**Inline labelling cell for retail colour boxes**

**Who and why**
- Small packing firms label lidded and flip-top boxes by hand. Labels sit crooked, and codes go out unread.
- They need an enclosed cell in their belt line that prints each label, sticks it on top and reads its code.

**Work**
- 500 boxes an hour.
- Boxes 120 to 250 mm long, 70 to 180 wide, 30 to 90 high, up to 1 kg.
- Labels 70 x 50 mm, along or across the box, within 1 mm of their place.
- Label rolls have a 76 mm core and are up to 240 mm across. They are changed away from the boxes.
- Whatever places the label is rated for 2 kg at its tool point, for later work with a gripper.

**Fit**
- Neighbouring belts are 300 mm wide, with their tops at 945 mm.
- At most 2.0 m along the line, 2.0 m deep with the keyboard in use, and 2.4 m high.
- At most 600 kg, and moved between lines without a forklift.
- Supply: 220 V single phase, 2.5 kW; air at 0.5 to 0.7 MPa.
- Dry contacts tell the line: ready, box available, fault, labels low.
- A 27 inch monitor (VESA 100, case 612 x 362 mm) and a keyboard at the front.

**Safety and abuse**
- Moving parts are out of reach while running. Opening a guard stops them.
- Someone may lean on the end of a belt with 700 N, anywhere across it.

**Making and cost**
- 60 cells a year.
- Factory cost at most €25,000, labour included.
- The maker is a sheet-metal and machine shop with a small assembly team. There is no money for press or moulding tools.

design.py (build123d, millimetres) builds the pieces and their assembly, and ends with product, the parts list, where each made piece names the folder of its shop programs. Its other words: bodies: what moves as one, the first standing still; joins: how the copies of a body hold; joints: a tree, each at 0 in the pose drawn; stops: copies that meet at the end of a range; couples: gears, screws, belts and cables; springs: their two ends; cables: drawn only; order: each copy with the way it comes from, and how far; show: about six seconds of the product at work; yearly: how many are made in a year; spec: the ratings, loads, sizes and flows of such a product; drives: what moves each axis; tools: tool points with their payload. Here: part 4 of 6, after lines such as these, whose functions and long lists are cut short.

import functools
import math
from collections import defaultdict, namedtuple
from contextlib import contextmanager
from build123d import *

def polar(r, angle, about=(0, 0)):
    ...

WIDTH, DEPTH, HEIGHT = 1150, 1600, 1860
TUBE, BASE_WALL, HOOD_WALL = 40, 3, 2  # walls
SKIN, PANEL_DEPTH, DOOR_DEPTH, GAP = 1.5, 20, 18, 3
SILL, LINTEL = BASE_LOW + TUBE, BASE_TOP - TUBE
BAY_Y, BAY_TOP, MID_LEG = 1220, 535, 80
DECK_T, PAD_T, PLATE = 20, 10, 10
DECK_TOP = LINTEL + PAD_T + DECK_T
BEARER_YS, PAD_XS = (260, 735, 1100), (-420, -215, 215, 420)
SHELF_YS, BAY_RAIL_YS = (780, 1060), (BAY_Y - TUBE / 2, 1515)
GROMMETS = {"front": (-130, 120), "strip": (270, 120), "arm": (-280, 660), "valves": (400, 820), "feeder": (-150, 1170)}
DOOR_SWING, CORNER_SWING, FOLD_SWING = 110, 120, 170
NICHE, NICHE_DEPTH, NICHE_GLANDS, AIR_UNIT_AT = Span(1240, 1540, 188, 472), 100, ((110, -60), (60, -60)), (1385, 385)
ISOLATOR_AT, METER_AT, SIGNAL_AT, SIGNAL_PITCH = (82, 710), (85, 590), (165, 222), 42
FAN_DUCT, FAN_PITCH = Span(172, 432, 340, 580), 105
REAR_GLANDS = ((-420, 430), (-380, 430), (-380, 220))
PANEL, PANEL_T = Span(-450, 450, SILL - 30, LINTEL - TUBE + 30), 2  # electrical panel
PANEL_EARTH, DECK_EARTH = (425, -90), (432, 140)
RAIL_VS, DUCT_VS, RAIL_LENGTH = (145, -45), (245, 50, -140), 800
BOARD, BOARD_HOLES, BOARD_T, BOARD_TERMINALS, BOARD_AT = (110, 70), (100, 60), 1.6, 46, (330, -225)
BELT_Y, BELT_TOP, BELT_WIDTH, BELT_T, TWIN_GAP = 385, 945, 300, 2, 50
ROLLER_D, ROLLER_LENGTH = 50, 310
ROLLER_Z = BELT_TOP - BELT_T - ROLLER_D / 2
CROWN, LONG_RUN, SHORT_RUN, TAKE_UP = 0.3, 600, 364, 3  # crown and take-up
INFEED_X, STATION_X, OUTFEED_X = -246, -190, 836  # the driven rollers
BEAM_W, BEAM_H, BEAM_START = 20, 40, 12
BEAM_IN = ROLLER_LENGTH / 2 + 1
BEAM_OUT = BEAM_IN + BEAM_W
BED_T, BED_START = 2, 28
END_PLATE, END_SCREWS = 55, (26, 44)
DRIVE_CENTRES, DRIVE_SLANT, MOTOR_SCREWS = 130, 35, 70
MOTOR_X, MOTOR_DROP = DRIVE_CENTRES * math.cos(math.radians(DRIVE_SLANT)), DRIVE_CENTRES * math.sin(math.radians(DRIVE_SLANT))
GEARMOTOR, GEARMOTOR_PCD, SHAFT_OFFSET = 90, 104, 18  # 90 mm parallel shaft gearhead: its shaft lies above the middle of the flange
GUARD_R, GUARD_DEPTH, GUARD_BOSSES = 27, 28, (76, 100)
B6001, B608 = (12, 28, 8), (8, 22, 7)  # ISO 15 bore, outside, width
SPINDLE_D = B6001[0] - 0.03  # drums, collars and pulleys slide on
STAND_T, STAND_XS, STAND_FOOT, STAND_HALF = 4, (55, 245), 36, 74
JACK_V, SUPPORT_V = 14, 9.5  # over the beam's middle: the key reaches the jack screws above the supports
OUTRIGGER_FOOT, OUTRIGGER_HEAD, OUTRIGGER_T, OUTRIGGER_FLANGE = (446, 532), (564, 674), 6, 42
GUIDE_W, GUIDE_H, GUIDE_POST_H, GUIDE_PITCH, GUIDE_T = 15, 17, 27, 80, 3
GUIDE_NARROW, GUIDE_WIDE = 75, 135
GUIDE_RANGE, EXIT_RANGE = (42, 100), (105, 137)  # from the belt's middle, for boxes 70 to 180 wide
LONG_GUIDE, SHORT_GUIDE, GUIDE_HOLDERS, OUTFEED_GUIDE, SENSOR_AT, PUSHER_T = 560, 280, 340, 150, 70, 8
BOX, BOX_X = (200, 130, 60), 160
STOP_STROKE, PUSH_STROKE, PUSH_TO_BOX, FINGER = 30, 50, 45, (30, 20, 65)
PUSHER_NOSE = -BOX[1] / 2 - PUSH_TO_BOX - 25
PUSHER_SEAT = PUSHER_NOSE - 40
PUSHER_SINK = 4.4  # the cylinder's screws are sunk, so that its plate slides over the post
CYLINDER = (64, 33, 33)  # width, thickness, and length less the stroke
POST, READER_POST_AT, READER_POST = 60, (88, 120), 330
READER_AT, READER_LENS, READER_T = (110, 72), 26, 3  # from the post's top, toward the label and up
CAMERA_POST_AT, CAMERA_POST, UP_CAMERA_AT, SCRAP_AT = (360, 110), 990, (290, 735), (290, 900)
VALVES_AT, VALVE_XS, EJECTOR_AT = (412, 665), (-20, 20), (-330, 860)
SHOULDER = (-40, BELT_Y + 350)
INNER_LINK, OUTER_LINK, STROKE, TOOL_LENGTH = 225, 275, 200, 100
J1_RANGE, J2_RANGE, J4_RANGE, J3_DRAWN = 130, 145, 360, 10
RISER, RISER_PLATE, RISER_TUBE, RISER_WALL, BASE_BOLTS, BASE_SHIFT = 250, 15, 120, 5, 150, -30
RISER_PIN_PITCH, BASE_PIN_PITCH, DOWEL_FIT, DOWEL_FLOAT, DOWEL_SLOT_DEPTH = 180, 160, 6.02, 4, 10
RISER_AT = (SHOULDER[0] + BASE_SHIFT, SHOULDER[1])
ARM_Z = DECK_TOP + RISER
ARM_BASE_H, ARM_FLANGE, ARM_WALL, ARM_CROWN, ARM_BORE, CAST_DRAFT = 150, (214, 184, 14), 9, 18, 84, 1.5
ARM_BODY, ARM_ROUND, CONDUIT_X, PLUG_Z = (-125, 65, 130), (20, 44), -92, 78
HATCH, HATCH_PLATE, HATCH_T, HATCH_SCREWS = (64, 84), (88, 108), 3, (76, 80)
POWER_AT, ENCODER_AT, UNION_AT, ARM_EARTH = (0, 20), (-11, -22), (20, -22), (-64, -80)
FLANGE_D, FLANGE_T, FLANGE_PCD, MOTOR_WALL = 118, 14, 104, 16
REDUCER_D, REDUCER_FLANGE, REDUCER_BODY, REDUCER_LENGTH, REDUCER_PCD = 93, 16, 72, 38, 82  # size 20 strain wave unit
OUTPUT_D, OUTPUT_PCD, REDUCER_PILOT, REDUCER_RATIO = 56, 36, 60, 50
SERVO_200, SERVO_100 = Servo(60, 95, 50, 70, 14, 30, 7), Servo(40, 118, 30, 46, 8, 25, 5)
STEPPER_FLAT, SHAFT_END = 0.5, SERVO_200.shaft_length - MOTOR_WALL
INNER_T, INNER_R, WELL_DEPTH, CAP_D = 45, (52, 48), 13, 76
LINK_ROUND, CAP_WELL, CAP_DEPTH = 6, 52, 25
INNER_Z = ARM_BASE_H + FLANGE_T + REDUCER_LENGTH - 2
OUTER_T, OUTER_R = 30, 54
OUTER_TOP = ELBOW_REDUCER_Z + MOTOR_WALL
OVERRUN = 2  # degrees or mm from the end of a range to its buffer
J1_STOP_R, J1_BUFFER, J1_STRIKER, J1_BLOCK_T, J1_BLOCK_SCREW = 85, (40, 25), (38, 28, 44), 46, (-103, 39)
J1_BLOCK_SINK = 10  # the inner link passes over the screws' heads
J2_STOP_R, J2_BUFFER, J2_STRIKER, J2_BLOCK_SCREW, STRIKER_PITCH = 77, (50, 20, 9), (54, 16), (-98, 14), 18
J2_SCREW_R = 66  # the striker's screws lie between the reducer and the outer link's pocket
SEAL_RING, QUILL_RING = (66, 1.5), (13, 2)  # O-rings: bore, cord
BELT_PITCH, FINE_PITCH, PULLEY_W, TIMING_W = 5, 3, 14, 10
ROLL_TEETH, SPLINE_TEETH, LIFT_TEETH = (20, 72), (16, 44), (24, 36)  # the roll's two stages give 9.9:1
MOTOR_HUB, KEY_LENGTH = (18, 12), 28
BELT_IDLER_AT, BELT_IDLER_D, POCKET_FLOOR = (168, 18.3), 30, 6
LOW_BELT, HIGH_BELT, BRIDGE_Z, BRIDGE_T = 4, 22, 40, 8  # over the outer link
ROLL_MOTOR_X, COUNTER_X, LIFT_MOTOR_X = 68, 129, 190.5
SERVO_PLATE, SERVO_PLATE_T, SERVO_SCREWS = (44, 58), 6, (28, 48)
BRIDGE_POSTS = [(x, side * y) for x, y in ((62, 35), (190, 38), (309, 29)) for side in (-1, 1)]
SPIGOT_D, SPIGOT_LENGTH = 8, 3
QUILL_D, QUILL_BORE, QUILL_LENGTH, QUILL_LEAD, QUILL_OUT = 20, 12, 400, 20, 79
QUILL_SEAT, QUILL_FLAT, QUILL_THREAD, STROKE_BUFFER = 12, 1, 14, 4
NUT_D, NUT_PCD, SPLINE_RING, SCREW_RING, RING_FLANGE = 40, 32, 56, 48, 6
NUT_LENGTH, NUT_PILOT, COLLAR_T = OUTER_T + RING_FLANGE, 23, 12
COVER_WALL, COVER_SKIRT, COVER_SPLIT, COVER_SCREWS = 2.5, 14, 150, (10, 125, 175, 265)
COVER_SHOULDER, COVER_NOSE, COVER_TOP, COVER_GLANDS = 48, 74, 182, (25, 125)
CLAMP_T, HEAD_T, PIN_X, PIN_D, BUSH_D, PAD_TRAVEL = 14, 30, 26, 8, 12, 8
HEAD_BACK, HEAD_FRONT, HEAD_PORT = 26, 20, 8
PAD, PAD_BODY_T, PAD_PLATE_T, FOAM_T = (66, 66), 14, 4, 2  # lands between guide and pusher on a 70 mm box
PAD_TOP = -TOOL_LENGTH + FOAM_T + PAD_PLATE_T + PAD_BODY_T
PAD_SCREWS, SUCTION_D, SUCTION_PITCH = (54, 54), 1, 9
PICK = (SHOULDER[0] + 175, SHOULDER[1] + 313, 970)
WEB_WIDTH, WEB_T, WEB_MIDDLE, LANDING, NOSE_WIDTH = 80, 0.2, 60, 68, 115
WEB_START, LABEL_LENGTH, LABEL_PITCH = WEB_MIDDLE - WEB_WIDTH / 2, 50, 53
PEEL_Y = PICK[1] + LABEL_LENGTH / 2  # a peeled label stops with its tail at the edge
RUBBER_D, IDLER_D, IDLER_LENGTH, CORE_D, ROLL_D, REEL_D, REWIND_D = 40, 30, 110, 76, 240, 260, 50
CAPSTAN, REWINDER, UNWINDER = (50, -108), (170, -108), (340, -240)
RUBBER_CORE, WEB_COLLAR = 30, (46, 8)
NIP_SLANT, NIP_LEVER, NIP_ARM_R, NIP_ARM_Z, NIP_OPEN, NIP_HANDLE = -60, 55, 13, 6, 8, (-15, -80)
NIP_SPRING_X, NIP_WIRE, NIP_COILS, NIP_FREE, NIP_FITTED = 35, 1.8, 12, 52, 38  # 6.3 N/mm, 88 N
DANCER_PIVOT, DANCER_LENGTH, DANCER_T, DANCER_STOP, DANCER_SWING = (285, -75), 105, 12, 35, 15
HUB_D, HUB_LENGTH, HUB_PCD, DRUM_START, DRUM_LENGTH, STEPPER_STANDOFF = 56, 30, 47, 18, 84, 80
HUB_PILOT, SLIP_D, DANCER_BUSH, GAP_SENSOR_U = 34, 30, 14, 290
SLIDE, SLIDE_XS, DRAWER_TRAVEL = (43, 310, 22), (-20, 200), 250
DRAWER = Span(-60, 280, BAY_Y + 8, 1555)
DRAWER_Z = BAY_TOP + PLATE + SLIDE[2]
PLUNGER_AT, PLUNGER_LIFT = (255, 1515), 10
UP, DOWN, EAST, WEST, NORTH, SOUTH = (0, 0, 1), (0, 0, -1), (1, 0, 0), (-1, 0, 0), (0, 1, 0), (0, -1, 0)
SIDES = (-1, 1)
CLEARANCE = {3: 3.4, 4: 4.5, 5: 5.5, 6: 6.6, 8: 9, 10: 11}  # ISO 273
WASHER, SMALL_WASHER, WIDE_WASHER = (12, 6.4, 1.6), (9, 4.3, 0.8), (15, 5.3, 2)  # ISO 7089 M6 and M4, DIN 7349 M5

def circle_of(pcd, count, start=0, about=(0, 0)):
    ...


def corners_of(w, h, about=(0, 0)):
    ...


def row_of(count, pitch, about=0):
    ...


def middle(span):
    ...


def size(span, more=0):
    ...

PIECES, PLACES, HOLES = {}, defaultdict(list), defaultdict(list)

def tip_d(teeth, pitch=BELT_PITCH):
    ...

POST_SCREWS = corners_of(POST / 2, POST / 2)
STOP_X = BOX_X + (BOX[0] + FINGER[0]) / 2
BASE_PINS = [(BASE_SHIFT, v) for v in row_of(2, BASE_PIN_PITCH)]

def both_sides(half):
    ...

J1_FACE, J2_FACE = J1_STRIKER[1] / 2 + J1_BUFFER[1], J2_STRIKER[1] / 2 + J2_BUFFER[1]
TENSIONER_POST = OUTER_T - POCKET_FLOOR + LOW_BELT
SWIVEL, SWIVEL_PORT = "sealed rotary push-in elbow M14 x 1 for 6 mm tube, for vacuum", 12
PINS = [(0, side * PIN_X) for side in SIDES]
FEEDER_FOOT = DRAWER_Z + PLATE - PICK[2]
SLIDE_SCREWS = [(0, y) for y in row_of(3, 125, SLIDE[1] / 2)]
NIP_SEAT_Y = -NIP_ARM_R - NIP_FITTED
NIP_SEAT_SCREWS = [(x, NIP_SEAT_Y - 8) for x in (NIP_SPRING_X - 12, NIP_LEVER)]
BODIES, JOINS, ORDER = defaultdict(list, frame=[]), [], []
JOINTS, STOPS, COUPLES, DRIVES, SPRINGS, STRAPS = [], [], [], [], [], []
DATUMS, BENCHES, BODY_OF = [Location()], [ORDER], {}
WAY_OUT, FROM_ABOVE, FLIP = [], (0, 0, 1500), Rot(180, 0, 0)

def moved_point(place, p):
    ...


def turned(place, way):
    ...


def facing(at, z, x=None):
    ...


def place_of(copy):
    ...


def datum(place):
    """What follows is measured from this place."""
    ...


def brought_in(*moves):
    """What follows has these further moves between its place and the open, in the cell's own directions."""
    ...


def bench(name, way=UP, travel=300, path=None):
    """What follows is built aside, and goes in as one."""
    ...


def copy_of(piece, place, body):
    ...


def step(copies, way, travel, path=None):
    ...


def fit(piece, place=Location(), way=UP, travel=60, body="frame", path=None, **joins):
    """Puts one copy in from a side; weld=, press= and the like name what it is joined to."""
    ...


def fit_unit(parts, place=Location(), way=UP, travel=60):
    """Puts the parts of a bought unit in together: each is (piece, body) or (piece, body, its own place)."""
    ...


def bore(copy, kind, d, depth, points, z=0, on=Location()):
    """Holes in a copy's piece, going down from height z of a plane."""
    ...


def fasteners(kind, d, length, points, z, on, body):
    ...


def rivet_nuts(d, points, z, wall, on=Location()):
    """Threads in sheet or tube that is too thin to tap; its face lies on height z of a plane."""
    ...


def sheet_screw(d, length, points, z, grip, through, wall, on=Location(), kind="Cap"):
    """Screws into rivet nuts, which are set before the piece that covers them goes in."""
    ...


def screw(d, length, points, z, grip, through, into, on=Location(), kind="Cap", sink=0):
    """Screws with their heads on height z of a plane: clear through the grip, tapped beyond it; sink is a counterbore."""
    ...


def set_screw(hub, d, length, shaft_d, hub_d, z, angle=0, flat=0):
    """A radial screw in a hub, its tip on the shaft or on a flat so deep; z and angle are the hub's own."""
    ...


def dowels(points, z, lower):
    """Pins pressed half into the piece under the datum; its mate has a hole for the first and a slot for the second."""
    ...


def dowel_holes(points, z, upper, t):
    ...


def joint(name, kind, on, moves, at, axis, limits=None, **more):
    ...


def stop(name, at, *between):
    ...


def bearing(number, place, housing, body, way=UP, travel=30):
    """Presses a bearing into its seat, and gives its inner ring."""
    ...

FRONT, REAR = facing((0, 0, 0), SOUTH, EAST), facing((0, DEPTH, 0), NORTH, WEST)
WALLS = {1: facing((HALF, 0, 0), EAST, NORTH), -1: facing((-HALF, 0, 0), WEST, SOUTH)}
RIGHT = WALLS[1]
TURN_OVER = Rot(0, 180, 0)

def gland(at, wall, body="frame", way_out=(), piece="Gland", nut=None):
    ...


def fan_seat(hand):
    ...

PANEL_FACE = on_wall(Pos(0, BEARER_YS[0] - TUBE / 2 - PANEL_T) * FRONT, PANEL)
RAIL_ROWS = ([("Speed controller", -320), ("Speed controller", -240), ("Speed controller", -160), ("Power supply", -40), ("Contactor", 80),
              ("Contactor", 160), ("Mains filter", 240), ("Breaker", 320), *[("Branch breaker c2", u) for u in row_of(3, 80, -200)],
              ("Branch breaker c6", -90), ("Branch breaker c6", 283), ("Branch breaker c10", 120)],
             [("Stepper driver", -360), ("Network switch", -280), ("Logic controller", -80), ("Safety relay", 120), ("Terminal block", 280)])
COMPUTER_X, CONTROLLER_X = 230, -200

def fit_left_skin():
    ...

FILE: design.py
def fit_controls():
    with datum(PANEL_FACE), bench("electrical panel", path=[(0, 0, 45), (0, 800, 0)]):
        back = fit("Electrical panel")
        for v in DUCT_VS:
            sheet_screw(4, 10, [(u, v) for u in (-340, 340)], 2, 2, fit("Wiring duct", Pos(0, v)), back, kind="Button")
        for v, units in zip(RAIL_VS, RAIL_ROWS):
            rail = fit("Din rail", Pos(0, v))
            sheet_screw(4, 10, [(u, v) for u in (-390, 30, 390)], 1, 1, rail, back, kind="Button")
            for piece, u in units:
                fit(piece, Pos(u, v), snap=rail)
        sheet_screw(6, 12, [PANEL_EARTH], 2, 2, fit("Earth lug", Pos(*PANEL_EARTH)), back)
        posts = corners_of(*BOARD_HOLES, BOARD_AT)
        rivet_nuts(3, posts, 0, back)
        spacers = step([copy_of("Board spacer", Pos(*p), "frame") for p in posts], UP, 20)
        fit("Relay board", Pos(*BOARD_AT, 10))
        for p, spacer in zip(posts, spacers):
            screw(3, 6, [p], 10 + BOARD_T, BOARD_T, [], spacer, kind="Button")
    with datum(PANEL_FACE), brought_in((0, -130, 0), FROM_ABOVE):
        for s, carrier in zip(SIDES, ("Cross rail-1", "Deck bearer-1")):
            sheet_screw(5, 12, [(u, s * (size(PANEL)[1] / 2 - 10)) for u in (-330, 330)], 0, PANEL_T, back, carrier)
    for piece, x, w in (("Computer", COMPUTER_X, 280), ("Arm controller", CONTROLLER_X, 380)):
        with datum(Pos(x, sum(SHELF_YS) / 2, SILL + 3)):
            sheet_screw(5, 12, corners_of(w + 22, 170), 3, 3, fit(piece, travel=700), "Shelf-1")
    with datum(RIGHT * fan_seat(1)):
        fan = fit("Fan", travel=30)
        with brought_in((-30, 0, 0), (0, 100, 0), FROM_ABOVE):
            sheet_screw(4, 35, corners_of(FAN_PITCH, FAN_PITCH), 25, 25, fan, "Fan duct-1")
    with datum(WALLS[-1] * Pos(0, 0, SKIN)):
        fit_left_skin()
    with datum(RIGHT):
        skin = "Switch skin-1"
        isolator, _ = fit_unit([("Isolator", "frame"), ("Isolator knob", "frame")], Pos(*ISOLATOR_AT), travel=90)
        sheet_screw(3, 10, corners_of(62, 62, ISOLATOR_AT), 4, 4, isolator, skin, kind="Button")
        sheet_screw(3, 10, [(METER_AT[0], v) for v in row_of(2, 55, METER_AT[1])], 4, 4, fit("Voltmeter", Pos(*METER_AT)), skin, kind="Button")
        strip = fit("Signal strip", Pos(*SIGNAL_AT))
        for u in row_of(5, SIGNAL_PITCH, SIGNAL_AT[0]):
            fit("Signal plug", Pos(u, SIGNAL_AT[1], 4), press=strip)  # plugged in by hand, and latched
        sheet_screw(3, 10, [(u, SIGNAL_AT[1]) for u in row_of(2, 218, SIGNAL_AT[0])], 4, 4, strip, skin, kind="Button")
        with datum(Pos(*AIR_UNIT_AT, -NICHE_DEPTH)):
            sheet_screw(3, 10, corners_of(80, 26), 3, 3, fit("Air unit", travel=120), "Niche box-1")
        with datum(Pos(*middle(NICHE), -NICHE_DEPTH)):
            for at in NICHE_GLANDS:
                gland(at, SKIN, way_out=[(-60, -100, 0), FROM_ABOVE])
    with datum(REAR):
        for at in REAR_GLANDS:
            gland(at, SKIN, way_out=[(0, -200, 0), FROM_ABOVE])


def fit_decks():
    bay_deck = fit("Bay deck", Pos(0, BAY_Y - TUBE, BAY_TOP), travel=300)
    for k, y in enumerate(BAY_RAIL_YS):
        sheet_screw(6, 20, [(x, y - 10) for x in BAY_SCREW_XS], BAY_TOP + PLATE, PLATE, bay_deck, f"Bay cross rail-{k + 1}")
    wall = fit("Bay wall", Pos(0, BAY_Y - 22, (BAY_TOP + PLATE + LINTEL + PAD_T - 1) / 2) * FRONT, travel=300)
    screw(4, 10, [(x, BAY_Y - 6) for x in row_of(3, 460)], BAY_TOP + PLATE + SKIN, SKIN, wall, bay_deck, kind="Button")
    # The pads are shimmed level to 0.2 under the deck
    deck = fit("Deck", Pos(0, 0, DECK_TOP - DECK_T))
    for k, seat in enumerate((x, y) for y in BEARER_YS for x in PAD_XS):
        screw(10, 20, [seat], DECK_TOP - 10.5, DECK_T - 10.5, deck, f"Deck pad-{k + 1}", sink=10.5)
    screw(6, 12, [DECK_EARTH], DECK_TOP + 2, 2, fit("Earth lug", Pos(*DECK_EARTH, DECK_TOP)), deck)
    for at in GROMMETS.values():
        fit("Grommet", Pos(*at, DECK_TOP), snap=deck)


BAY_SCREW_XS = (-450, -150, 100, 450)
DECK = "Deck-1"


# ---------------------------------------------------------------- layout: conveyors
def beam_face(side):
    """The outer face of a beam: y up, z outward; x runs with the conveyor at the front, and against it at the rear."""
    return facing((0, side * BEAM_OUT, 0), (0, side, 0), (-side, 0, 0))


def fit_roller(name, x, drive_side=0):
    """Gives the barrel and its journals."""
    with bench(name, UP, 80):
        barrel = fit("Roller", facing((x, 0, 0), NORTH, EAST), body=name)
        journals = {s: fit("Drive journal" if s == drive_side else "Short journal", facing((x, s * ROLLER_LENGTH / 2, 0), (0, s, 0), EAST),
                           (0, s, 0), body=name, press=barrel) for s in SIDES}
    joint(name, "hinge", "frame", name, (x, 0, 0), NORTH)
    return barrel, journals


def fit_jack(beam, side):
    """The datum is the middle of the block, which stands upright on either side; its screw pushes along x."""
    jack = fit("Jack block", facing((0, PLATE / 2, 0), SOUTH, EAST), (0, side, 0))
    screw(5, 20, [(0, 0), (-14, 0)], PLATE / 2, PLATE, jack, beam, facing((0, 0, 0), (0, side, 0), EAST))
    screw(4, 25, [(0, 0)], 13, 5, [], jack, facing((0, 0, JACK_V), WEST))


def fit_conveyor(name, run, drive_side, holders, lanes=((0, BELT_WIDTH),)):
    """The datum is the middle of the driven roller, and the belt runs along +x from it. Gives the beams and their nut strips."""
    kind, head, tail, motor = name.capitalize(), f"{name} belt", f"{name} tail", f"{name} motor"
    beams, strips = {}, {}
    with bench(f"{name} conveyor", UP, 250):
        slider = fit(f"{kind} bed", Pos(run / 2, 0, ROLLER_D / 2))
        for s in SIDES:
            beams[s] = fit(f"{kind} beam", facing((BEAM_START, s * (BEAM_IN + BEAM_W / 2), 0), EAST, (0, s, 0)), (0, s, 0))
            inside = facing((run / 2, s * BEAM_IN, 0), (0, -s, 0), EAST)
            screw(5, 10, [(u, 0) for u in row_of(2, run - 186)], BED_T, BED_T, slider, beams[s], inside, "Button")
        for s, x in sorted(holders):
            strips[s, x] = fit("Nut strip", Pos(x, s * (BEAM_IN + BEAM_W / 2), BEAM_H / 2 - 1.8), EAST, run)
        driven, driven_journals = fit_roller(head, 0, drive_side)
        idle, idle_journals = fit_roller(tail, run)
        bands = [fit(f"{kind} belt", facing((0, y + wide / 2, 0), SOUTH, EAST), "wound") for y, wide in lanes]
        COUPLES.extend({"follows": tail, "drive": head, "between": [idle, driven], "belt": band} for band in bands)
        for s in SIDES:
            for piece, x, toward, body, journals in (("Drive end plate", 0, EAST, head, driven_journals), ("Tail end plate", run, WEST, tail, idle_journals)):
                with datum(facing((x, s * (BEAM_OUT + PLATE), 0), (0, -s, 0), toward)):
                    with bench(f"{body} plate {s + 2}", DOWN, 50):
                        cheek = fit(piece)
                        JOINS.append([bearing(6001, Pos(0, 0, PLATE - B6001[2]), cheek, body), journals[s], "press"])
                    if x:
                        screw(5, 20, [(u, 0) for u in END_SCREWS], 0, PLATE, [], beams[s], FLIP)
                    else:
                        screw(5, 16, [(u, 0) for u in END_SCREWS], -5.5, PLATE - 5.5, cheek, beams[s], FLIP, sink=5.5)
            with datum(Pos(run - END_PLATE - 12, s * (BEAM_OUT + PLATE / 2))):
                fit_jack(beams[s], s)
        along = -drive_side
        with datum(beam_face(drive_side)):
            at = (along * MOTOR_X, -MOTOR_DROP)
            with bench(f"{name} gearmotor", (0, -1, 0), 200):
                carrier = fit("Motor plate", Pos(at[0], 0))
                case, shaft = fit_unit([("Gearmotor", "frame", Pos(0, -SHAFT_OFFSET)), ("Gearmotor shaft", motor)], Pos(*at), DOWN)
                screw(6, 20, circle_of(GEARMOTOR_PCD, 4, 45, polar(SHAFT_OFFSET, -90, at)), PLATE, PLATE, carrier, case)
            screw(5, 20, [(u, 0) for u in row_of(2, MOTOR_SCREWS, at[0])], PLATE, PLATE, [], beams[drive_side])
            slant = Rot(0, 0, math.degrees(math.atan2(at[1], at[0]))) * Pos(0, 0, PLATE)
            shield = fit("Guard back", slant)
            pulleys = []
            for p, body in (((0, 0), head), (at, motor)):
                pulleys.append(fit("Conveyor pulley", Pos(*p, PLATE + 7), body=body))
                set_screw(pulleys[-1], 4, 6, 12, tip_d(20), PULLEY_W / 2, -90)
            joint(motor, "hinge", "frame", motor, (*at, 0), (0, 0, drive_side))
            with datum(slant):
                band = fit("Conveyor drive belt", Pos(0, 0, 9), "wound")
                screw(4, 35, [(u, 0) for u in GUARD_BOSSES], GUARD_DEPTH, GUARD_DEPTH, [shield, fit("Belt guard")], carrier, kind="Button")
    COUPLES.append({"follows": motor, "drive": head, "between": pulleys[::-1], "belt": band})
    DRIVES.append({"joint": head, "by": [case, shaft], "rated": 3, "peak": 4, "speed": 600})
    return beams, strips


def fit_guide(piece, side, x, y, strips, sensor=None):
    """A guide bar on one or two slotted plates; the screws in the slots clamp it at the box's width."""
    top = BEAM_H / 2 + GUIDE_POST_H
    holder = "Guide plate" if y < GUIDE_RANGE[1] else "Exit guide plate"
    holders = [0] if piece == "Short guide" else row_of(2, GUIDE_HOLDERS)
    with datum(Pos(x, 0) * Rot(0, 0, 90 - 90 * side)):
        posts = [fit("Guide post", Pos(u, BEAM_IN + BEAM_W / 2, BEAM_H / 2)) for u in holders]
        with bench(f"guide {len(PLACES['Guide post'])}", UP, 60):
            bar = fit(piece, Pos(0, y, top - GUIDE_H))
            for u in holders:
                screw(4, 16, [(v, y) for v in row_of(2, 50, u)], top + GUIDE_T, GUIDE_T, fit(holder, Pos(u, y, top)), bar, kind="Button")
            if sensor is not None:
                screw(3, 20, [(v, y) for v in row_of(2, 25.4, sensor)], top + 12, 12, fit("Box sensor", Pos(sensor, y, top)), bar)
        for u, post in zip(holders, posts):
            seats = [(v, BEAM_IN + BEAM_W / 2) for v in row_of(2, GUIDE_PITCH, u)]
            bore(post, "clear", CLEARANCE[4], GUIDE_POST_H, seats, top)
            screw(4, 35, seats, top + GUIDE_T, GUIDE_T + GUIDE_POST_H + 0.2, [], strips[side, x + side * u])


def fit_support(piece, side, x, beam, beam_xs, deck_xs, t=STAND_T, beam_screw=(5, 12), deck_screw=(6, 16)):
    """A stand or outrigger against a beam's outer face, in the cell's own coordinates."""
    face = facing((0, BELT_Y + side * BEAM_OUT, ROLLER_Z), (0, side, 0), EAST)
    support = fit(piece, facing((x, BELT_Y + side * BEAM_OUT, DECK_TOP), (0, -side, 0), (side, 0, 0)), path=[(0, side * 20, 0), (0, side * 70, 12), FROM_ABOVE])
    screw(*beam_screw, [(u, 0) for u in beam_xs], t, t, support, beam, face)
    screw(*deck_screw, [(u, BELT_Y + side * (BEAM_OUT + t + 22)) for u in deck_xs], DECK_TOP + t, t, support, DECK)


def fit_outriggers(end, beams):
    """Each pair bears someone who leans on the belt's end with 700 N."""
    for s in SIDES:
        fit_support("Right outrigger" if s == end else "Left outrigger", s, end * OUTRIGGER_FOOT[0], beams[-s],
                    row_of(3, 45, end * sum(OUTRIGGER_HEAD) / 2), row_of(2, 60, end * sum(OUTRIGGER_FOOT) / 2), OUTRIGGER_T, (6, 20), (8, 25))


def fit_conveyors():
    with datum(Pos(STOP_X, BELT_Y, DECK_TOP)):
        top = PLATE + CYLINDER[2] + STOP_STROKE
        with bench("box stop"):
            foot = fit("Stop foot")
            barrel, piston = fit_unit([("Stop cylinder", "frame"), ("Stop piston", "stop", Pos(0, 0, STOP_STROKE))], Pos(0, 0, top))
            screw(5, 12, corners_of(26, 22), -5.5, PLATE - 5.5, foot, barrel, FLIP, sink=5.5)
        screw(6, 20, [(u, 0) for u in row_of(2, 84)], PLATE, PLATE, foot, DECK)
        top += STOP_STROKE + 13
        finger = fit("Stop finger", facing((0, FINGER[1] / 2, top), SOUTH, EAST), body="stop")
        screw(4, 40, [(u, 0) for u in row_of(2, 15)], top + 33, 33, finger, piston, sink=FINGER[2] - 33)
        joint("stop", "slide", "frame", "stop", (0, 0, PLATE + 40), UP, (-STOP_STROKE, 0))
        DRIVES.append({"joint": "stop", "by": [barrel, piston], "rated": 100, "peak": 120, "speed": 200})

    mid = LONG_RUN / 2
    with datum(Pos(STATION_X, BELT_Y, ROLLER_Z)):
        pusher_x, lead_x = BOX_X - STATION_X, SHORT_GUIDE / 2
        lanes = [(s * (BELT_WIDTH + TWIN_GAP) / 4, (BELT_WIDTH - TWIN_GAP) / 2) for s in SIDES]
        beams, strips = fit_conveyor("station", LONG_RUN, -1, [(-1, lead_x), (-1, pusher_x), *[(1, u) for u in row_of(2, GUIDE_HOLDERS, mid)]], lanes)
        station = DATUMS[-1], strips
    for s in SIDES:
        for x in STAND_XS:
            fit_support("Conveyor stand", s, x, beams[s], row_of(2, 110, x), row_of(2, 110, x))
    with datum(Pos(INFEED_X, BELT_Y, ROLLER_Z) * Rot(0, 0, 180)):
        beams, strips = fit_conveyor("infeed", LONG_RUN, -1, [(s, u) for s in SIDES for u in row_of(2, GUIDE_HOLDERS, mid)])
        for s in SIDES:
            fit_guide("Long guide", s, mid, GUIDE_NARROW, strips, SENSOR_AT if s < 0 else None)
    fit_outriggers(-1, beams)
    with datum(Pos(OUTFEED_X, BELT_Y, ROLLER_Z) * Rot(0, 0, 180)):
        beams, strips = fit_conveyor("outfeed", SHORT_RUN, 1, [(s, OUTFEED_GUIDE) for s in SIDES])
        for s in SIDES:
            fit_guide("Short guide", s, OUTFEED_GUIDE, GUIDE_WIDE, strips, SHORT_GUIDE / 2 - 36 if s < 0 else None)
    fit_outriggers(1, beams)

    with datum(station[0]):
        strips, y, top = station[1], -BEAM_IN - BEAM_W / 2, BEAM_H / 2 + GUIDE_POST_H
        fit_guide("Long guide", 1, mid, (BOX[1] + GUIDE_W) / 2, strips, SENSOR_AT)
        fit_guide("Short guide", -1, lead_x, GUIDE_NARROW, strips)
        fit("Guide post", Pos(pusher_x, y, BEAM_H / 2))
        with bench("pusher", UP, 80):
            table = fit("Pusher plate", Pos(pusher_x, PUSHER_SEAT, top))
            with datum(facing((pusher_x, PUSHER_NOSE, top + PUSHER_T + CYLINDER[1] / 2), NORTH, WEST)):
                barrel, piston = fit_unit([("Pusher cylinder", "frame"), ("Pusher piston", "pusher")], way=NORTH)
                screw(4, 12, [(u, 0) for u in row_of(2, 24)], 19, 6, fit("Pusher face", Pos(0, -10, 13), body="pusher"), piston, sink=6)
                joint("pusher", "slide", "frame", "pusher", (0, 0, -10), UP, (0, PUSH_STROKE))
            screw(4, 12, corners_of(26, 56, (pusher_x, 38 - PUSHER_NOSE)), -top - PUSHER_SINK, PUSHER_T - PUSHER_SINK, table, barrel, FLIP, sink=PUSHER_SINK)
        seats = [(u, y) for u in row_of(2, GUIDE_PITCH, pusher_x)]
        screw(4, 40, seats, top + PUSHER_T, PUSHER_T + GUIDE_POST_H + 0.2, [], strips[-1, pusher_x])
        DRIVES.append({"joint": "pusher", "by": [barrel, piston], "rated": 25, "peak": 100, "speed": 150})
    box = fit("Colour box", Pos(BOX_X, BELT_Y, BELT_TOP), body="box")
    # The box only lies on the belts, which carry it by friction
    joint("box", "slide", "frame", "box", (BOX_X, BELT_Y, BELT_TOP), EAST, (INFEED_X - LONG_RUN + BOX[0] / 2 - BOX_X, OUTFEED_X - BOX[0] / 2 - BOX_X),
          lifts_off=True, comes_out=True, after={"stop": -STOP_STROKE})


def fit_camera(place, carrier, sink=0):
    """The camera's back lies on the carrier; the datum looks along z."""
    with datum(place):
        camera = fit("Camera")
        screw(3, 16 - 4 * bool(sink), corners_of(20, 20), PLATE - sink, PLATE - sink, carrier, camera, FLIP, sink=sink)
        _, light = fit_unit([("Lens", "frame"), ("Ring light", "frame")], Pos(0, 0, 44))
        set_screw(light, 4, 20, 30, 90, 28)


def fit_reader(post):
    """The datum is the post's top. The reader looks at the middle of the label, 39 degrees off the upright, which keeps glare out."""
    x, y, z = moved_point(DATUMS[-1].inverse(), (BOX_X, BELT_Y, BELT_TOP + BOX[2]))
    toward = Rot(0, 0, math.degrees(math.atan2(y, x)))
    bracket = fit("Reader plate", toward * Pos(0, 0, READER_T))
    screw(6, 16, POST_SCREWS, READER_T, READER_T, bracket, post)
    dip = math.degrees(math.atan2(READER_AT[1] - z, math.hypot(x, y) - READER_AT[0]))
    with datum(toward * facing((READER_AT[0], READER_LENS, READER_AT[1]), NORTH, UP) * Rot(0, 0, round(dip))):
        screw(3, 10, corners_of(30, 24), READER_T, READER_T, bracket, fit("Code reader", way=DOWN))


def fit_vision():
    for name, at, high in (("Reader post", READER_POST_AT, READER_POST), ("Camera post", CAMERA_POST_AT, CAMERA_POST)):
        with datum(Pos(*at, DECK_TOP)):
            with bench(name.lower(), UP, 400):
                foot = fit("Post foot")
                post = fit(name, Pos(0, 0, 15))
                screw(6, 20, POST_SCREWS, -7, 8, foot, post, FLIP, sink=7)
                with datum(Pos(0, 0, 15 + high)):
                    if name == "Reader post":
                        fit_reader(post)
                    else:
                        top = fit("Camera arm")
                        screw(6, 20, POST_SCREWS, PLATE, PLATE, top, post)
                        fit_camera(Pos(BOX_X - at[0], BELT_Y - at[1]) * FLIP, top)
            screw(6, 25, corners_of(88, 46), 15, 15, foot, DECK)
    with datum(Pos(*UP_CAMERA_AT, DECK_TOP)):
        with bench("upward camera"):
            foot = fit("Camera foot")
            fit_camera(Pos(0, 0, PLATE), foot, 4)
        screw(6, 20, [(u, 0) for u in row_of(2, 110)], PLATE, PLATE, foot, DECK)
    with datum(Pos(*SCRAP_AT, DECK_TOP)):
        screw(6, 16, [(u, 62) for u in row_of(2, 70)], 3, 3, fit("Scrap stand", facing((0, 37, 0), SOUTH, EAST)), DECK)
    with datum(Pos(*VALVES_AT, DECK_TOP)):
        screw(4, 30, corners_of(96, 44), 22, 22, fit("Valve manifold"), DECK)
    with datum(Pos(*EJECTOR_AT, DECK_TOP)):
        screw(4, 12, [(0, v) for v in row_of(2, 96)], 5, 5, fit("Ejector"), DECK)


# ---------------------------------------------------------------- layout: arm
def reach(x, y):
    """Shoulder and elbow angles that bring the quill over a point."""
    dx, dy = x - SHOULDER[0], y - SHOULDER[1]
    elbow = -math.acos((dx * dx + dy * dy - INNER_LINK ** 2 - OUTER_LINK ** 2) / (2 * INNER_LINK * OUTER_LINK))
    shoulder = math.atan2(dy, dx) - math.atan2(OUTER_LINK * math.sin(elbow), INNER_LINK + OUTER_LINK * math.cos(elbow))
    return math.degrees(shoulder), math.degrees(elbow)


J1_DRAWN, J2_DRAWN = reach(BOX_X, BELT_Y)
ARM_BASE = Pos(*SHOULDER, ARM_Z)
INNER_FRAME = ARM_BASE * Rot(0, 0, J1_DRAWN) * Pos(0, 0, INNER_Z)
OUTER_FRAME = INNER_FRAME * Pos(INNER_LINK, 0, OUTER_TOP - INNER_Z) * Rot(0, 0, J2_DRAWN)
ROLL_DRAWN = -90 - J1_DRAWN - J2_DRAWN
ROLL = Pos(OUTER_LINK, 0) * Rot(0, 0, ROLL_DRAWN)
HEAD_TOP = ROLL * Pos(0, 0, -QUILL_OUT - J3_DRAWN)
BASE_INLET = facing((ARM_BODY[0] + (PLUG_Z - ARM_FLANGE[2]) * math.tan(math.radians(CAST_DRAFT)), 0, PLUG_Z),
                    (-1, 0, math.tan(math.radians(CAST_DRAFT))), NORTH)


def fit_swing_drive(name, wall, body, output):
    """Motor and reducer on the two faces of a wall; the datum is the reducer's back. Gives the output flange."""
    rotor_body = f"{name} rotor"
    stator, rotor = fit_unit([("Swing motor", body), ("Swing rotor", rotor_body)], Pos(0, 0, -MOTOR_WALL), DOWN)
    screw(5, 16, circle_of(SERVO_200.pcd, 4, 45), MOTOR_WALL + SERVO_200.flange, SERVO_200.flange, stator, wall, FLIP)
    wave = fit("Wave generator", body=rotor_body)
    screw(5, 12, [(0, 0)], SHAFT_END + 3, 3, wave, rotor, kind="Button")
    fit("Reducer seal", Pos(0, 0, 0.4 * SEAL_RING[1]), body=body)
    ring, cup = fit_unit([("Circular spline", body), ("Flexspline", output)])
    screw(5, 25, circle_of(REDUCER_PCD, 6), REDUCER_FLANGE, REDUCER_FLANGE, ring, wall)
    joint(rotor_body, "hinge", body, rotor_body, (0, 0, -MOTOR_WALL), turned(DATUMS[-1], UP))
    COUPLES.append({"follows": rotor_body, "drive": name, "ratio": REDUCER_RATIO * (-1 if body == "frame" else 1), "between": [wave, cup], "unit": True})
    DRIVES.append({"joint": name, "by": [stator, rotor], "rated": 24, "peak": 56, "speed": 360})
    return cup


def output_screws(cup, link, grip):
    with datum(DATUMS[-1].inverse() * place_of(cup)):
        screw(6, grip + 12, circle_of(OUTPUT_PCD, 6), REDUCER_LENGTH + grip, grip, link, cup)


def fit_belt_motor(name, servo, x, pulley, bridge):
    body = f"{name} rotor"
    top = BRIDGE_Z + BRIDGE_T + SERVO_PLATE_T
    with datum(Pos(x, 0, top)):
        with bench(f"{name} drive", UP, 60):
            carrier = fit("Servo plate", Pos(0, 0, -SERVO_PLATE_T), body="outer link")
            stator, rotor = fit_unit([("Quill motor", "outer link"), ("Quill rotor", body)], FLIP)
            screw(4, 10, circle_of(servo.pcd, 4, 45), servo.flange, servo.flange, stator, carrier)
            wheel = fit(pulley, Pos(0, 0, HIGH_BELT - top), DOWN, 30, body)
            for angle in (90, 180):
                set_screw(wheel, 4, 5, servo.shaft, MOTOR_HUB[0], PULLEY_W + MOTOR_HUB[1] / 2 - 1, angle)
        screw(3, 12, corners_of(*SERVO_SCREWS), 0, SERVO_PLATE_T, [], bridge)
        joint(body, "hinge", "outer link", body, (0, 0, 0), UP)
    return [stator, rotor], wheel


def fit_tensioner(link):
    """A wheel on the back of the second roll belt; the screw under the link clamps it in its slot. Gives the wheel."""
    body = BODY_OF[link]
    with datum(Pos(*BELT_IDLER_AT)):
        with bench("tensioner", UP, 60):
            post = fit("Tensioner post", Pos(0, 0, LOW_BELT - TENSIONER_POST), body=body)
            bore(post, "tap", 6, TENSIONER_POST, [(0, 0)], LOW_BELT)
            _, wheel = fit_unit([("Tensioner stud", body), ("Tensioner wheel", "tensioner")], Pos(0, 0, LOW_BELT))
        fit("Washer m6", Pos(0, 0, -OUTER_T - WASHER[2]), DOWN, 20, body)
        fasteners("Cap", 6, 20, [(0, 0)], OUTER_T + WASHER[2], FLIP, body)
        joint("tensioner", "hinge", body, "tensioner", (0, 0, LOW_BELT + PULLEY_W / 2), UP)
    return wheel

def fit_outer_link():
    body = "outer link"
    link = fit("Outer link", body=body)
    with datum(Pos(0, 0, -MOTOR_WALL) * FLIP):
        cup = fit_swing_drive("elbow", link, body, "inner link")
    with datum(Pos(J2_STOP_R, 0, -OUTER_T) * FLIP):
        screw(6, 16, [(u, 0) for u in row_of(2, STRIKER_PITCH, J2_SCREW_R - J2_STOP_R)], PLATE - 6, PLATE - 6, fit("Elbow striker", body=body), link, sink=6)
    idler = fit_tensioner(link)
    with datum(Pos(COUNTER_X, 0)):
        with bench("countershaft", DOWN, 80):  # goes into the link under a sleeve on the outer ring
            shaft = fit("Countershaft", body="countershaft")
            lower = bearing(608, Pos(0, 0, -OUTER_T), link, "countershaft", UP, 75)  # pressed on by its inner ring, the shaft's head on the anvil
        upper = bearing(608, Pos(0, 0, -B608[2]), link, "countershaft", UP, 50)  # pressed by both rings, shaft and link on a stepped anvil
        JOINS.extend([shaft, ring, "press"] for ring in (lower, upper))
        fit("Countershaft spacer", body="countershaft")
        fit("Countershaft key", way=EAST, travel=10, body="countershaft")
        counter = []
        for piece, z, hub_d in (("Small pulley", LOW_BELT, tip_d(SPLINE_TEETH[0])), ("Counter pulley", HIGH_BELT, tip_d(ROLL_TEETH[1], FINE_PITCH))):
            counter.append(fit(piece, Pos(0, 0, z), body="countershaft"))
            for angle in (90, 180):
                set_screw(counter[-1], 4, 5, B608[0], hub_d, PULLEY_W / 2, angle)
        joint("countershaft", "hinge", body, "countershaft", (0, 0, 0), UP)
    ring, spline = fit_unit([("Spline ring", body, Pos(OUTER_LINK, 0)), ("Spline nut", "spline nut", ROLL)], Pos(0, 0, -NUT_LENGTH), DOWN)
    screw(4, 16, circle_of(SPLINE_RING + 9, 6, 0, (OUTER_LINK, 0)), NUT_LENGTH, RING_FLANGE, ring, link, FLIP)
    with datum(ROLL):
        spline_pulley = fit("Spline pulley", Pos(0, 0, LOW_BELT), body="spline nut")
        screw(3, 16, circle_of(NUT_PCD, 6), LOW_BELT + PULLEY_W - 4, PULLEY_W - 4, spline_pulley, spline, sink=4)
    second = fit("Second roll belt", Pos(0, 0, LOW_BELT + 2), "wound", body=body)
    seat = SPIGOT_LENGTH + 1
    bore(link, "ream", SPIGOT_D, seat, BRIDGE_POSTS)
    step([copy_of("Bridge post", Pos(*p), body) for p in BRIDGE_POSTS], UP, 60)
    with bench("motor bridge", UP, 80):
        bridge = fit("Motor bridge", Pos(0, 0, BRIDGE_Z), body=body)
        roll_motor, roll_pulley = fit_belt_motor("roll", SERVO_100, ROLL_MOTOR_X, "Roll pulley", bridge)
        lift_motor, lift_pulley = fit_belt_motor("lift", SERVO_100, LIFT_MOTOR_X, "Lift pulley", bridge)
        with datum(Pos(OUTER_LINK, 0)):
            ring, nut = fit_unit([("Screw ring", body), ("Ball nut", "ball nut")], Pos(0, 0, BRIDGE_Z + NUT_LENGTH) * FLIP)
            screw(4, 12, circle_of(SCREW_RING + 10, 6), BRIDGE_Z + BRIDGE_T + RING_FLANGE, RING_FLANGE, ring, bridge)
            screw_pulley = fit("Screw pulley", Pos(0, 0, HIGH_BELT + PULLEY_W) * FLIP, DOWN, body="ball nut")
            screw(3, 16, circle_of(NUT_PCD, 6), -HIGH_BELT - 4, PULLEY_W - 4, screw_pulley, nut, FLIP, sink=4)
            joint("ball nut", "hinge", body, "ball nut", (0, 0, BRIDGE_Z), UP)
        lifting = fit("Lift belt", Pos(LIFT_MOTOR_X, 0, HIGH_BELT + 2), "wound", body=body)  # before the quill, which passes through it
    bore(bridge, "ream", SPIGOT_D, seat, BRIDGE_POSTS, -BRIDGE_Z, FLIP)
    bore(bridge, "clear", CLEARANCE[5], BRIDGE_T, BRIDGE_POSTS, BRIDGE_Z + BRIDGE_T)
    quill = fit("Quill", HEAD_TOP * Pos(0, 0, -QUILL_SEAT), travel=QUILL_LENGTH, body="quill")
    screw(5, 65, BRIDGE_POSTS, BRIDGE_Z + BRIDGE_T, BRIDGE_Z + BRIDGE_T + seat, [], link)
    first = fit("First roll belt", Pos(ROLL_MOTOR_X, 0, HIGH_BELT + 2), "wound", body=body)
    joint("elbow", "hinge", "inner link", body, (0, 0, -OUTER_T), UP, (-J2_RANGE - J2_DRAWN, J2_RANGE - J2_DRAWN))
    joint("roll", "hinge", body, "spline nut", (OUTER_LINK, 0, 0), UP, (-J4_RANGE, J4_RANGE))
    joint("lift", "slide", "spline nut", "quill", (OUTER_LINK, 0, 0), UP, (J3_DRAWN - STROKE, J3_DRAWN))
    COUPLES.extend([
        {"follows": "countershaft", "drive": "roll", "between": [counter[0], spline_pulley], "belt": second},
        {"follows": "tensioner", "drive": "countershaft", "between": [idler, counter[0]], "belt": second, "crossed": True},
        {"follows": "roll rotor", "drive": "countershaft", "between": [roll_pulley, counter[1]], "belt": first},
        # The controller also turns the ball nut with the roll, so that the quill keeps its height
        {"follows": "ball nut", "drive": "lift", "ratio": -360 / QUILL_LEAD, "between": [nut, quill], "unit": True},
        {"follows": "lift rotor", "drive": "ball nut", "between": [lift_pulley, screw_pulley], "belt": lifting}])
    DRIVES.extend([{"joint": "lift", "by": lift_motor, "rated": 120, "peak": 360, "speed": 650, "brake": True, "with": "roll"},
                   {"joint": "roll", "by": roll_motor, "rated": 2.7, "peak": 8, "speed": 1800, "brake": True}])
    return link, cup


def fit_collar(piece, z, t, way):
    collar = fit(piece, Pos(0, 0, z), way, 80, "quill", clamp="Quill-1")
    screw(5, 30, [(15.5, z + t / 2)], 19, 19 + 1.7, collar, collar, Plane.XZ.location)
    return collar


def fit_head():
    """The datum is the top of the head plate. The clamp is pinched last, once the flat has clocked the head."""
    low, high = QUILL_OUT - NUT_LENGTH - OVERRUN - STROKE_BUFFER, QUILL_OUT + STROKE + BRIDGE_Z + NUT_LENGTH + OVERRUN
    for z, collar_z, way in ((low, low - COLLAR_T, DOWN), (high, high + STROKE_BUFFER, UP)):
        fit("Stroke buffer", Pos(0, 0, z), way, 80, "quill", press="Quill-1")
        fit_collar("Stroke collar", collar_z, COLLAR_T, way)
    with datum(Pos(0, 0, QUILL_LENGTH - QUILL_SEAT) * Rot(0, 0, -ROLL_DRAWN)):
        fit_unit([("Rotary stem", "quill"), ("Rotary elbow", "swivel")])
        joint("swivel", "hinge", "quill", "swivel", (0, 0, SWIVEL_PORT), UP)
    clamp = fit_collar("Quill clamp", 0, CLAMP_T, DOWN)
    with bench("head plate", DOWN, 40):
        head = fit("Head plate", Pos(0, 0, -HEAD_T), body="quill")
        bushes = [fit("Guide bush", Pos(*p, -HEAD_T), body="quill", press=head) for p in PINS]
        fit("Quill seal", Pos(0, 0, -QUILL_SEAT - 0.4 * QUILL_RING[1]), body="quill")
        with datum(facing((HEAD_FRONT, 0, HEAD_PORT - HEAD_T), EAST)):
            bore(head, "tap", 5, 5, [(0, 0)])
            fit("Tube fitting", body="quill")
    set_screw(head, 5, 10, QUILL_D, 2 * HEAD_BACK, HEAD_T - QUILL_SEAT / 2, 180, QUILL_FLAT)
    screw(5, 40, [(-17, v) for v in row_of(2, 18)], HEAD_T, HEAD_T, head, clamp, FLIP)
    with bench("pad", DOWN, 40):
        body = fit("Pad body", Pos(0, 0, PAD_TOP - PAD_BODY_T), body="pad")
        for p in PINS:
            pin = fit("Guide pin", Pos(*p), body="pad")
            screw(4, 16, [(p[0], -p[1])], 9 - PAD_TOP, 9, body, pin, FLIP, sink=PAD_BODY_T - 9)
        bore(body, "tap", 5, PAD_BODY_T - 4, [(0, 0)], PAD_TOP)
        fit("Pad elbow", Pos(0, 0, PAD_TOP), body="pad")
        for p in PINS:
            coil = fit("Pad spring", Pos(*p, PAD_TOP), travel=100, body="pad")
            SPRINGS.append({"copy": coil, "from": ["pad", moved_point(DATUMS[-1], (*p, PAD_TOP))], "to": ["quill", moved_point(DATUMS[-1], (*p, -HEAD_T))]})
    clips = [fit("Pin clip", Pos(*p), WEST, 30, "pad") for p in PINS]

    # The pins' screws are tightened now, with the pins in their bushes; then the suction plate covers them.
    sole = fit("Suction plate", Pos(0, 0, FOAM_T - TOOL_LENGTH), DOWN, body="pad")
    with brought_in((0, 0, 5), (WIDTH, 0, 0)):
        screw(3, 12, corners_of(*PAD_SCREWS[::-1]), PAD_TOP - 5.6, PAD_BODY_T - 5.6, body, sole, sink=5.6)
    fit("Pad face", Pos(0, 0, -TOOL_LENGTH), DOWN, body="pad", glue=sole)
    joint("pad", "slide", "quill", "pad", (*PINS[0], -HEAD_T / 2), UP, (0, PAD_TRAVEL), holds_by="load")
    stop("pad", 0, clips[0], bushes[0])
    stop("pad", PAD_TRAVEL, pin, bushes[-1])


def fit_connector_plate(base):
    """Its leads are plugged to the shoulder motor and the harness through the hatch, before it is screwed on."""
    with bench("connector plate", UP, 80):
        fit("Connector plate")
        with datum(Pos(0, 0, HATCH_T)):
            gland(POWER_AT, HATCH_T, piece="Arm connector")
            gland(ENCODER_AT, HATCH_T, piece="Encoder connector", nut="Harness gland nut")
            gland(UNION_AT, HATCH_T, piece="Bulkhead union")
    screw(4, 10, corners_of(*HATCH_SCREWS), HATCH_T, HATCH_T - 1, [], base, kind="Button")


def fit_inner_link():
    body = "inner link"
    link = fit("Inner link", body=body)
    with datum(Pos(J1_STOP_R, 0) * FLIP):
        screw(8, 35, [(u, 0) for u in row_of(2, STRIKER_PITCH)], 20, 20, fit("Shoulder striker", body=body), link, sink=J1_STRIKER[2] - 20)
    with datum(Pos(INNER_LINK, 0, INNER_T)):
        anvil = fit("Elbow stop", body=body)
        screw(6, 16, both_sides([J2_BLOCK_SCREW]), PLATE - 6, PLATE - 6, anvil, link, sink=6)
        for s in SIDES:
            fit("Elbow buffer", Rot(0, 0, s * (J2_RANGE + OVERRUN)) * Pos(J2_STOP_R, s * (J2_FACE - J2_BUFFER[1] / 2), 0.5), body=body, glue=anvil)
    return link


def fit_arm():
    with datum(Pos(*RISER_AT, DECK_TOP)):
        pins = [(0, v) for v in row_of(2, RISER_PIN_PITCH)]
        with bench("riser"):
            foot = fit("Riser foot")
            column = fit("Riser column", Pos(0, 0, RISER_PLATE), weld=foot)
            head = fit("Riser head", Pos(0, 0, RISER - RISER_PLATE), weld=column)
            with datum(TURN_OVER):
                dowels(pins, 0, foot)
        bore(DECK, "ream", DOWEL_FIT, DECK_T, pins[:1])
        screw(10, 30, corners_of(184, 184), RISER_PLATE, RISER_PLATE, foot, DECK)
    with datum(ARM_BASE):
        dowels(BASE_PINS, 0, head)
        base = fit("Arm base")
        dowel_holes(BASE_PINS[:1], 0, base, ARM_FLANGE[2])
        screw(8, 25, corners_of(BASE_BOLTS, BASE_BOLTS, (BASE_SHIFT, 0)), ARM_FLANGE[2], ARM_FLANGE[2], base, head)
        screw(6, 12, [ARM_EARTH], ARM_FLANGE[2] + 2, 2, fit("Earth lug", Pos(*ARM_EARTH, ARM_FLANGE[2]) * Rot(0, 0, 90)), base)  # on a masked spot
        bore(base, "tap", 25, ARM_CROWN - 4, [(CONDUIT_X, 0)], ARM_BASE_H + 1)
        fit("Harness gland", Pos(CONDUIT_X, 0, ARM_BASE_H))
        with bench("shoulder drive", UP, 150):
            wall = fit("Shoulder flange", Pos(0, 0, ARM_BASE_H))
            with datum(Pos(0, 0, ARM_BASE_H + FLANGE_T) * Rot(0, 0, -90)):  # the motor's sockets face the hatch
                cup = fit_swing_drive("shoulder", wall, "frame", "inner link")
        screw(5, 25, circle_of(FLANGE_PCD, 6, 30), ARM_BASE_H + FLANGE_T, FLANGE_T, wall, base)
        with datum(BASE_INLET):
            fit_connector_plate(base)
        with datum(Pos(0, 0, ARM_BASE_H)):
            with bench("shoulder stop", UP, 80):
                anvil = fit("Shoulder stop")
                for s in SIDES:
                    with datum(Rot(0, 0, s * (J1_RANGE + OVERRUN)) * facing((J1_STOP_R, s * J1_FACE, J1_BLOCK_T - J1_BUFFER[0] / 2), (0, -s, 0))):
                        bore(anvil, "tap", 8, 16, [(0, 0)])
                        fit("Stop buffer")
            screw(10, 50, both_sides([J1_BLOCK_SCREW]), J1_BLOCK_T - J1_BLOCK_SINK, J1_BLOCK_T - J1_BLOCK_SINK, anvil, base, sink=J1_BLOCK_SINK)
        joint("shoulder", "hinge", "frame", "inner link", (0, 0, INNER_Z), UP, (-J1_RANGE - J1_DRAWN, J1_RANGE - J1_DRAWN))
    with datum(INNER_FRAME):
        with bench("inner link", UP, 100):
            inner = fit_inner_link()
        output_screws(cup, inner, INNER_T - CAP_DEPTH - 2)
    with datum(OUTER_FRAME), bench("outer link", UP, 150):
        outer, cup = fit_outer_link()
    with brought_in((0, 0, -20), (WIDTH, 0, 0)):
        output_screws(cup, inner, INNER_T - WELL_DEPTH - 14)
    for place in (Pos(0, 0, INNER_T), Pos(INNER_LINK, 0) * FLIP):
        with datum(INNER_FRAME * place):
            screw(3, 10, circle_of(CAP_D - 11, 4, 45), 2, 2, fit("Joint cap", body="inner link"), inner, kind="Button")
    with datum(OUTER_FRAME):
        for piece, ports, seats in (("Elbow cover", COVER_GLANDS, COVER_SCREWS[:2]), ("Nose cover", (), COVER_SCREWS[2:])):
            with bench(piece.lower(), UP, 360):
                shell = fit(piece, body="outer link")
                with datum(Pos(0, 0, COVER_TOP)):
                    for x, kind in zip(ports, ("Harness gland", "Gland")):
                        gland((x, 0), COVER_WALL, "outer link", piece=kind)
            for s in SIDES:
                side = facing((0, s * OUTER_R, -COVER_SKIRT / 2), (0, s, 0), EAST)
                screw(3, 10, [(u, 0) for u in seats], COVER_WALL + 0.3, COVER_WALL + 0.3, shell, outer, side, "Button")
        with datum(HEAD_TOP):
            fit_head()


# ---------------------------------------------------------------- layout: feeder
FEEDER = facing((PICK[0] - WEB_MIDDLE, PEEL_Y, PICK[2]), EAST, NORTH)


def fit_hub(name, wall, shaft_piece, back_piece):
    """Hub, two bearings and shaft are pressed together on the bench, and go in from behind the plate. Gives the shaft and the piece at the back."""
    with bench(f"{name} hub", DOWN, 120):
        hub = fit("Spindle hub", Pos(0, 0, -PLATE), body="drawer")
        with bench(f"{name} shaft", UP, 90):  # goes into the hub under a sleeve on the outer ring
            shaft = fit(shaft_piece, body=name)
            front = bearing(6001, Pos(0, 0, 3 - PLATE - B6001[2]), hub, name, DOWN, 70)  # pressed on by its inner ring, the shaft on the anvil
        rear = bearing(6001, Pos(0, 0, -PLATE - HUB_LENGTH), hub, name, DOWN, 40)  # pressed by both rings, shaft and hub on a stepped anvil
        JOINS.extend([shaft, ring, "press"] for ring in (front, rear))
    screw(4, 12, circle_of(HUB_PCD, 3, -90), PLATE + 6, 6, hub, wall, FLIP)
    back = fit(back_piece, Pos(0, 0, -PLATE - HUB_LENGTH - PULLEY_W), DOWN, 40, name)
    set_screw(back, 4, 5, SPINDLE_D, SLIP_D if back_piece == "Slip pulley" else 24, 6.5, 130)
    return shaft, back


def fit_spindle(name, at, wall, drum_piece, back_piece):
    """A spindle with a drum in front of the plate. Gives the drum and the piece at the back."""
    with datum(Pos(*at)):
        shaft, back = fit_hub(name, wall, "Spindle", back_piece)
        with bench(f"{name} drum", UP, 120):
            cover = [("Roller cover", name, Pos(0, 0, DRUM_START))] if drum_piece == "Rubber roller" else []
            wheel, *_ = fit_unit([(drum_piece, name), *cover])
            set_screw(wheel, 4, 6, SPINDLE_D, 26, 10.5, 90)
            if name == "rewinder":
                fit_flange("Rewind flange", wheel, REWIND_D, FLIP * Pos(0, 0, -DRUM_START))
            if name == "unwinder":
                fit_flange("Reel flange", wheel, CORE_D, FLIP * Pos(0, 0, -WEB_START))
        if name == "rewinder":
            with datum(Rot(0, 0, 90)):
                coil = fit("Liner coil", Pos(0, 0, WEB_START), travel=120, body=name)
                fit("Rewind clasp", travel=120, body=name, clamp=[wheel, coil])
        if name == "unwinder":
            end = WEB_START + WEB_WIDTH
            fit("Label roll", Pos(0, 0, WEB_START), travel=100, body=name)
            fit("Reel flange", Pos(0, 0, end), body=name)
            bore(shaft, "tap", 6, 16, [(0, 0)], end)
            fit("Reel knob", Pos(0, 0, end + 3), body=name)
        joint(name, "hinge", "drawer", name, (0, 0, -PLATE), UP)
    return wheel, back


def fit_flange(piece, wheel, d, place):
    with datum(place):
        screw(4, 12, circle_of(d - 14, 3), 3, 3, fit(piece, body=BODY_OF[wheel]), wheel, kind="Button")


def fit_idler(name, at, wall, z=0, sink=0):
    """On an arm its screw is sunk; on the plate it has two collars that guide the web."""
    t = DANCER_T if sink else PLATE
    with datum(Pos(*at, z)):
        with bench(name, UP, 120):
            pin = fit("Idler pin", body=BODY_OF[wall])
            roller = fit("Idler", Pos(0, 0, 0.2), DOWN, 120, name)
            for edge in () if sink else (WEB_START - 0.3 - WEB_COLLAR[1], WEB_START + WEB_WIDTH + 0.3):
                set_screw(fit("Web collar", Pos(0, 0, edge), travel=120, body=name), 4, 6, IDLER_D, WEB_COLLAR[0], WEB_COLLAR[1] / 2)
        screw(6, 16 if sink else 20, [(0, 0)], t - sink, t - sink, wall, pin, FLIP, sink=sink)
        joint(name, "hinge", BODY_OF[wall], name, (0, 0, IDLER_LENGTH / 2), UP)
    return roller


def fit_nip(wall):
    """The datum is the arm's pivot, x toward the nip roller. A screw head centres each end of the spring."""
    name, top = "nip arm", NIP_ARM_Z + DANCER_T
    shaft, _ = fit_hub(name, wall, "Nip shaft", "Spindle collar")
    ends = [facing((NIP_SPRING_X, y, NIP_ARM_Z + DANCER_T / 2), way, EAST) for y, way in ((-NIP_ARM_R, SOUTH), (NIP_SEAT_Y, NORTH))]
    with bench(name, UP, 140):
        arm = fit("Nip arm", Pos(0, 0, NIP_ARM_Z), body=name)
        fit_idler("nip roller", (NIP_LEVER, 0), arm, top, 6.5)
        screw(5, 8, [(0, 0)], 0, 0, [], arm, ends[0])
        bore(arm, "tap", 6, DANCER_T, [NIP_HANDLE], top)
        fit("Nip handle", Pos(*NIP_HANDLE, top), body=name)
    fit("Wide washer m5", Pos(0, 0, top), body=name)
    screw(5, 12, [(0, 0)], top + WIDE_WASHER[2], 1 + WIDE_WASHER[2], [], shaft, kind="Button")
    coil = fit("Nip spring", ends[0], body=name, path=[(0, -8, 0), (0, 0, 140)])
    with bench("nip seat", path=[(0, -8, 0), (0, 0, 140)]):
        seat = fit("Nip seat", body="drawer")
        screw(5, 8, [(0, 0)], 0, 0, [], seat, ends[1])
    screw(5, 25, NIP_SEAT_SCREWS, top - 1, top - 1, seat, wall)
    SPRINGS.append({"copy": coil, "from": [name, moved_point(DATUMS[-1] * ends[0], (0, 0, 0))], "to": ["drawer", moved_point(DATUMS[-1] * ends[1], (0, 0, 0))]})
    joint(name, "hinge", "drawer", name, (0, 0, -PLATE), DOWN, (0, NIP_OPEN))
    stop(name, NIP_OPEN, arm, seat)


def fit_feeder():
    body, floor, runners = "drawer", BAY_TOP + PLATE, []
    for x in SLIDE_XS:
        with datum(Pos(x, DRAWER.v0, floor)):
            rail, runner = fit_unit([("Slide rail", "frame"), ("Slide runner", body)], travel=300)
            screw(6, 12, SLIDE_SCREWS, 4, 4, rail, "Bay deck-1", kind="Button")
            runners.append(runner)
    bore("Bay deck-1", "clear", 8.2, PLATE, [PLUNGER_AT], floor)
    with bench("feeder", UP, 500):
        table = fit("Drawer plate", Pos(*middle(DRAWER), DRAWER_Z), body=body)
        with datum(FEEDER):
            under = facing((0, FEEDER_FOOT - PLATE, -PLATE / 2), SOUTH, EAST)
            wall = fit("Feeder plate", Pos(0, 0, -PLATE), NORTH, body=body)
            screw(5, 20, [(u, 0) for u in row_of(4, 90, 320)], 0, PLATE, table, wall, under)
            gusset = fit("Feeder gusset", facing((UNWINDER[0] - PLATE / 2, FEEDER_FOOT, -PLATE), EAST, DOWN), DOWN, body=body)
            screw(5, 20, [(UNWINDER[0], -v - PLATE / 2) for v in (26, 54)], 0, PLATE, table, gusset, under)
            screw(5, 20, [(UNWINDER[0], FEEDER_FOOT + v) for v in (35, 90)], 0, PLATE, wall, gusset)
            fit_feeder_works(wall)
    for x, runner in zip(SLIDE_XS, runners):
        screw(6, 20, [(x, DRAWER.v0 + v) for v in (60, 120, 250)], DRAWER_Z + PLATE, PLATE, table, runner)
    with datum(Pos(*PLUNGER_AT, DRAWER_Z + PLATE)):
        bore(table, "tap", 16, PLATE, [(0, 0)])
        sleeve, pin = fit_unit([("Plunger body", body), ("Plunger pin", "plunger")])
        joint("plunger", "slide", body, "plunger", (0, 0, 0), UP, (0, PLUNGER_LIFT), holds_by="hand")  # its own spring returns it
    joint(body, "slide", "frame", body, (SLIDE_XS[0], middle(DRAWER)[1], floor + 12), NORTH, (0, DRAWER_TRAVEL),
          after={"plunger": PLUNGER_LIFT, "right rear door": DOOR_SWING, "left rear door": DOOR_SWING})
    for name, end, pair in (("plunger", PLUNGER_LIFT, (pin, sleeve)), (body, DRAWER_TRAVEL, (runner, rail))):
        stop(name, 0, *pair)
        stop(name, end, *pair)
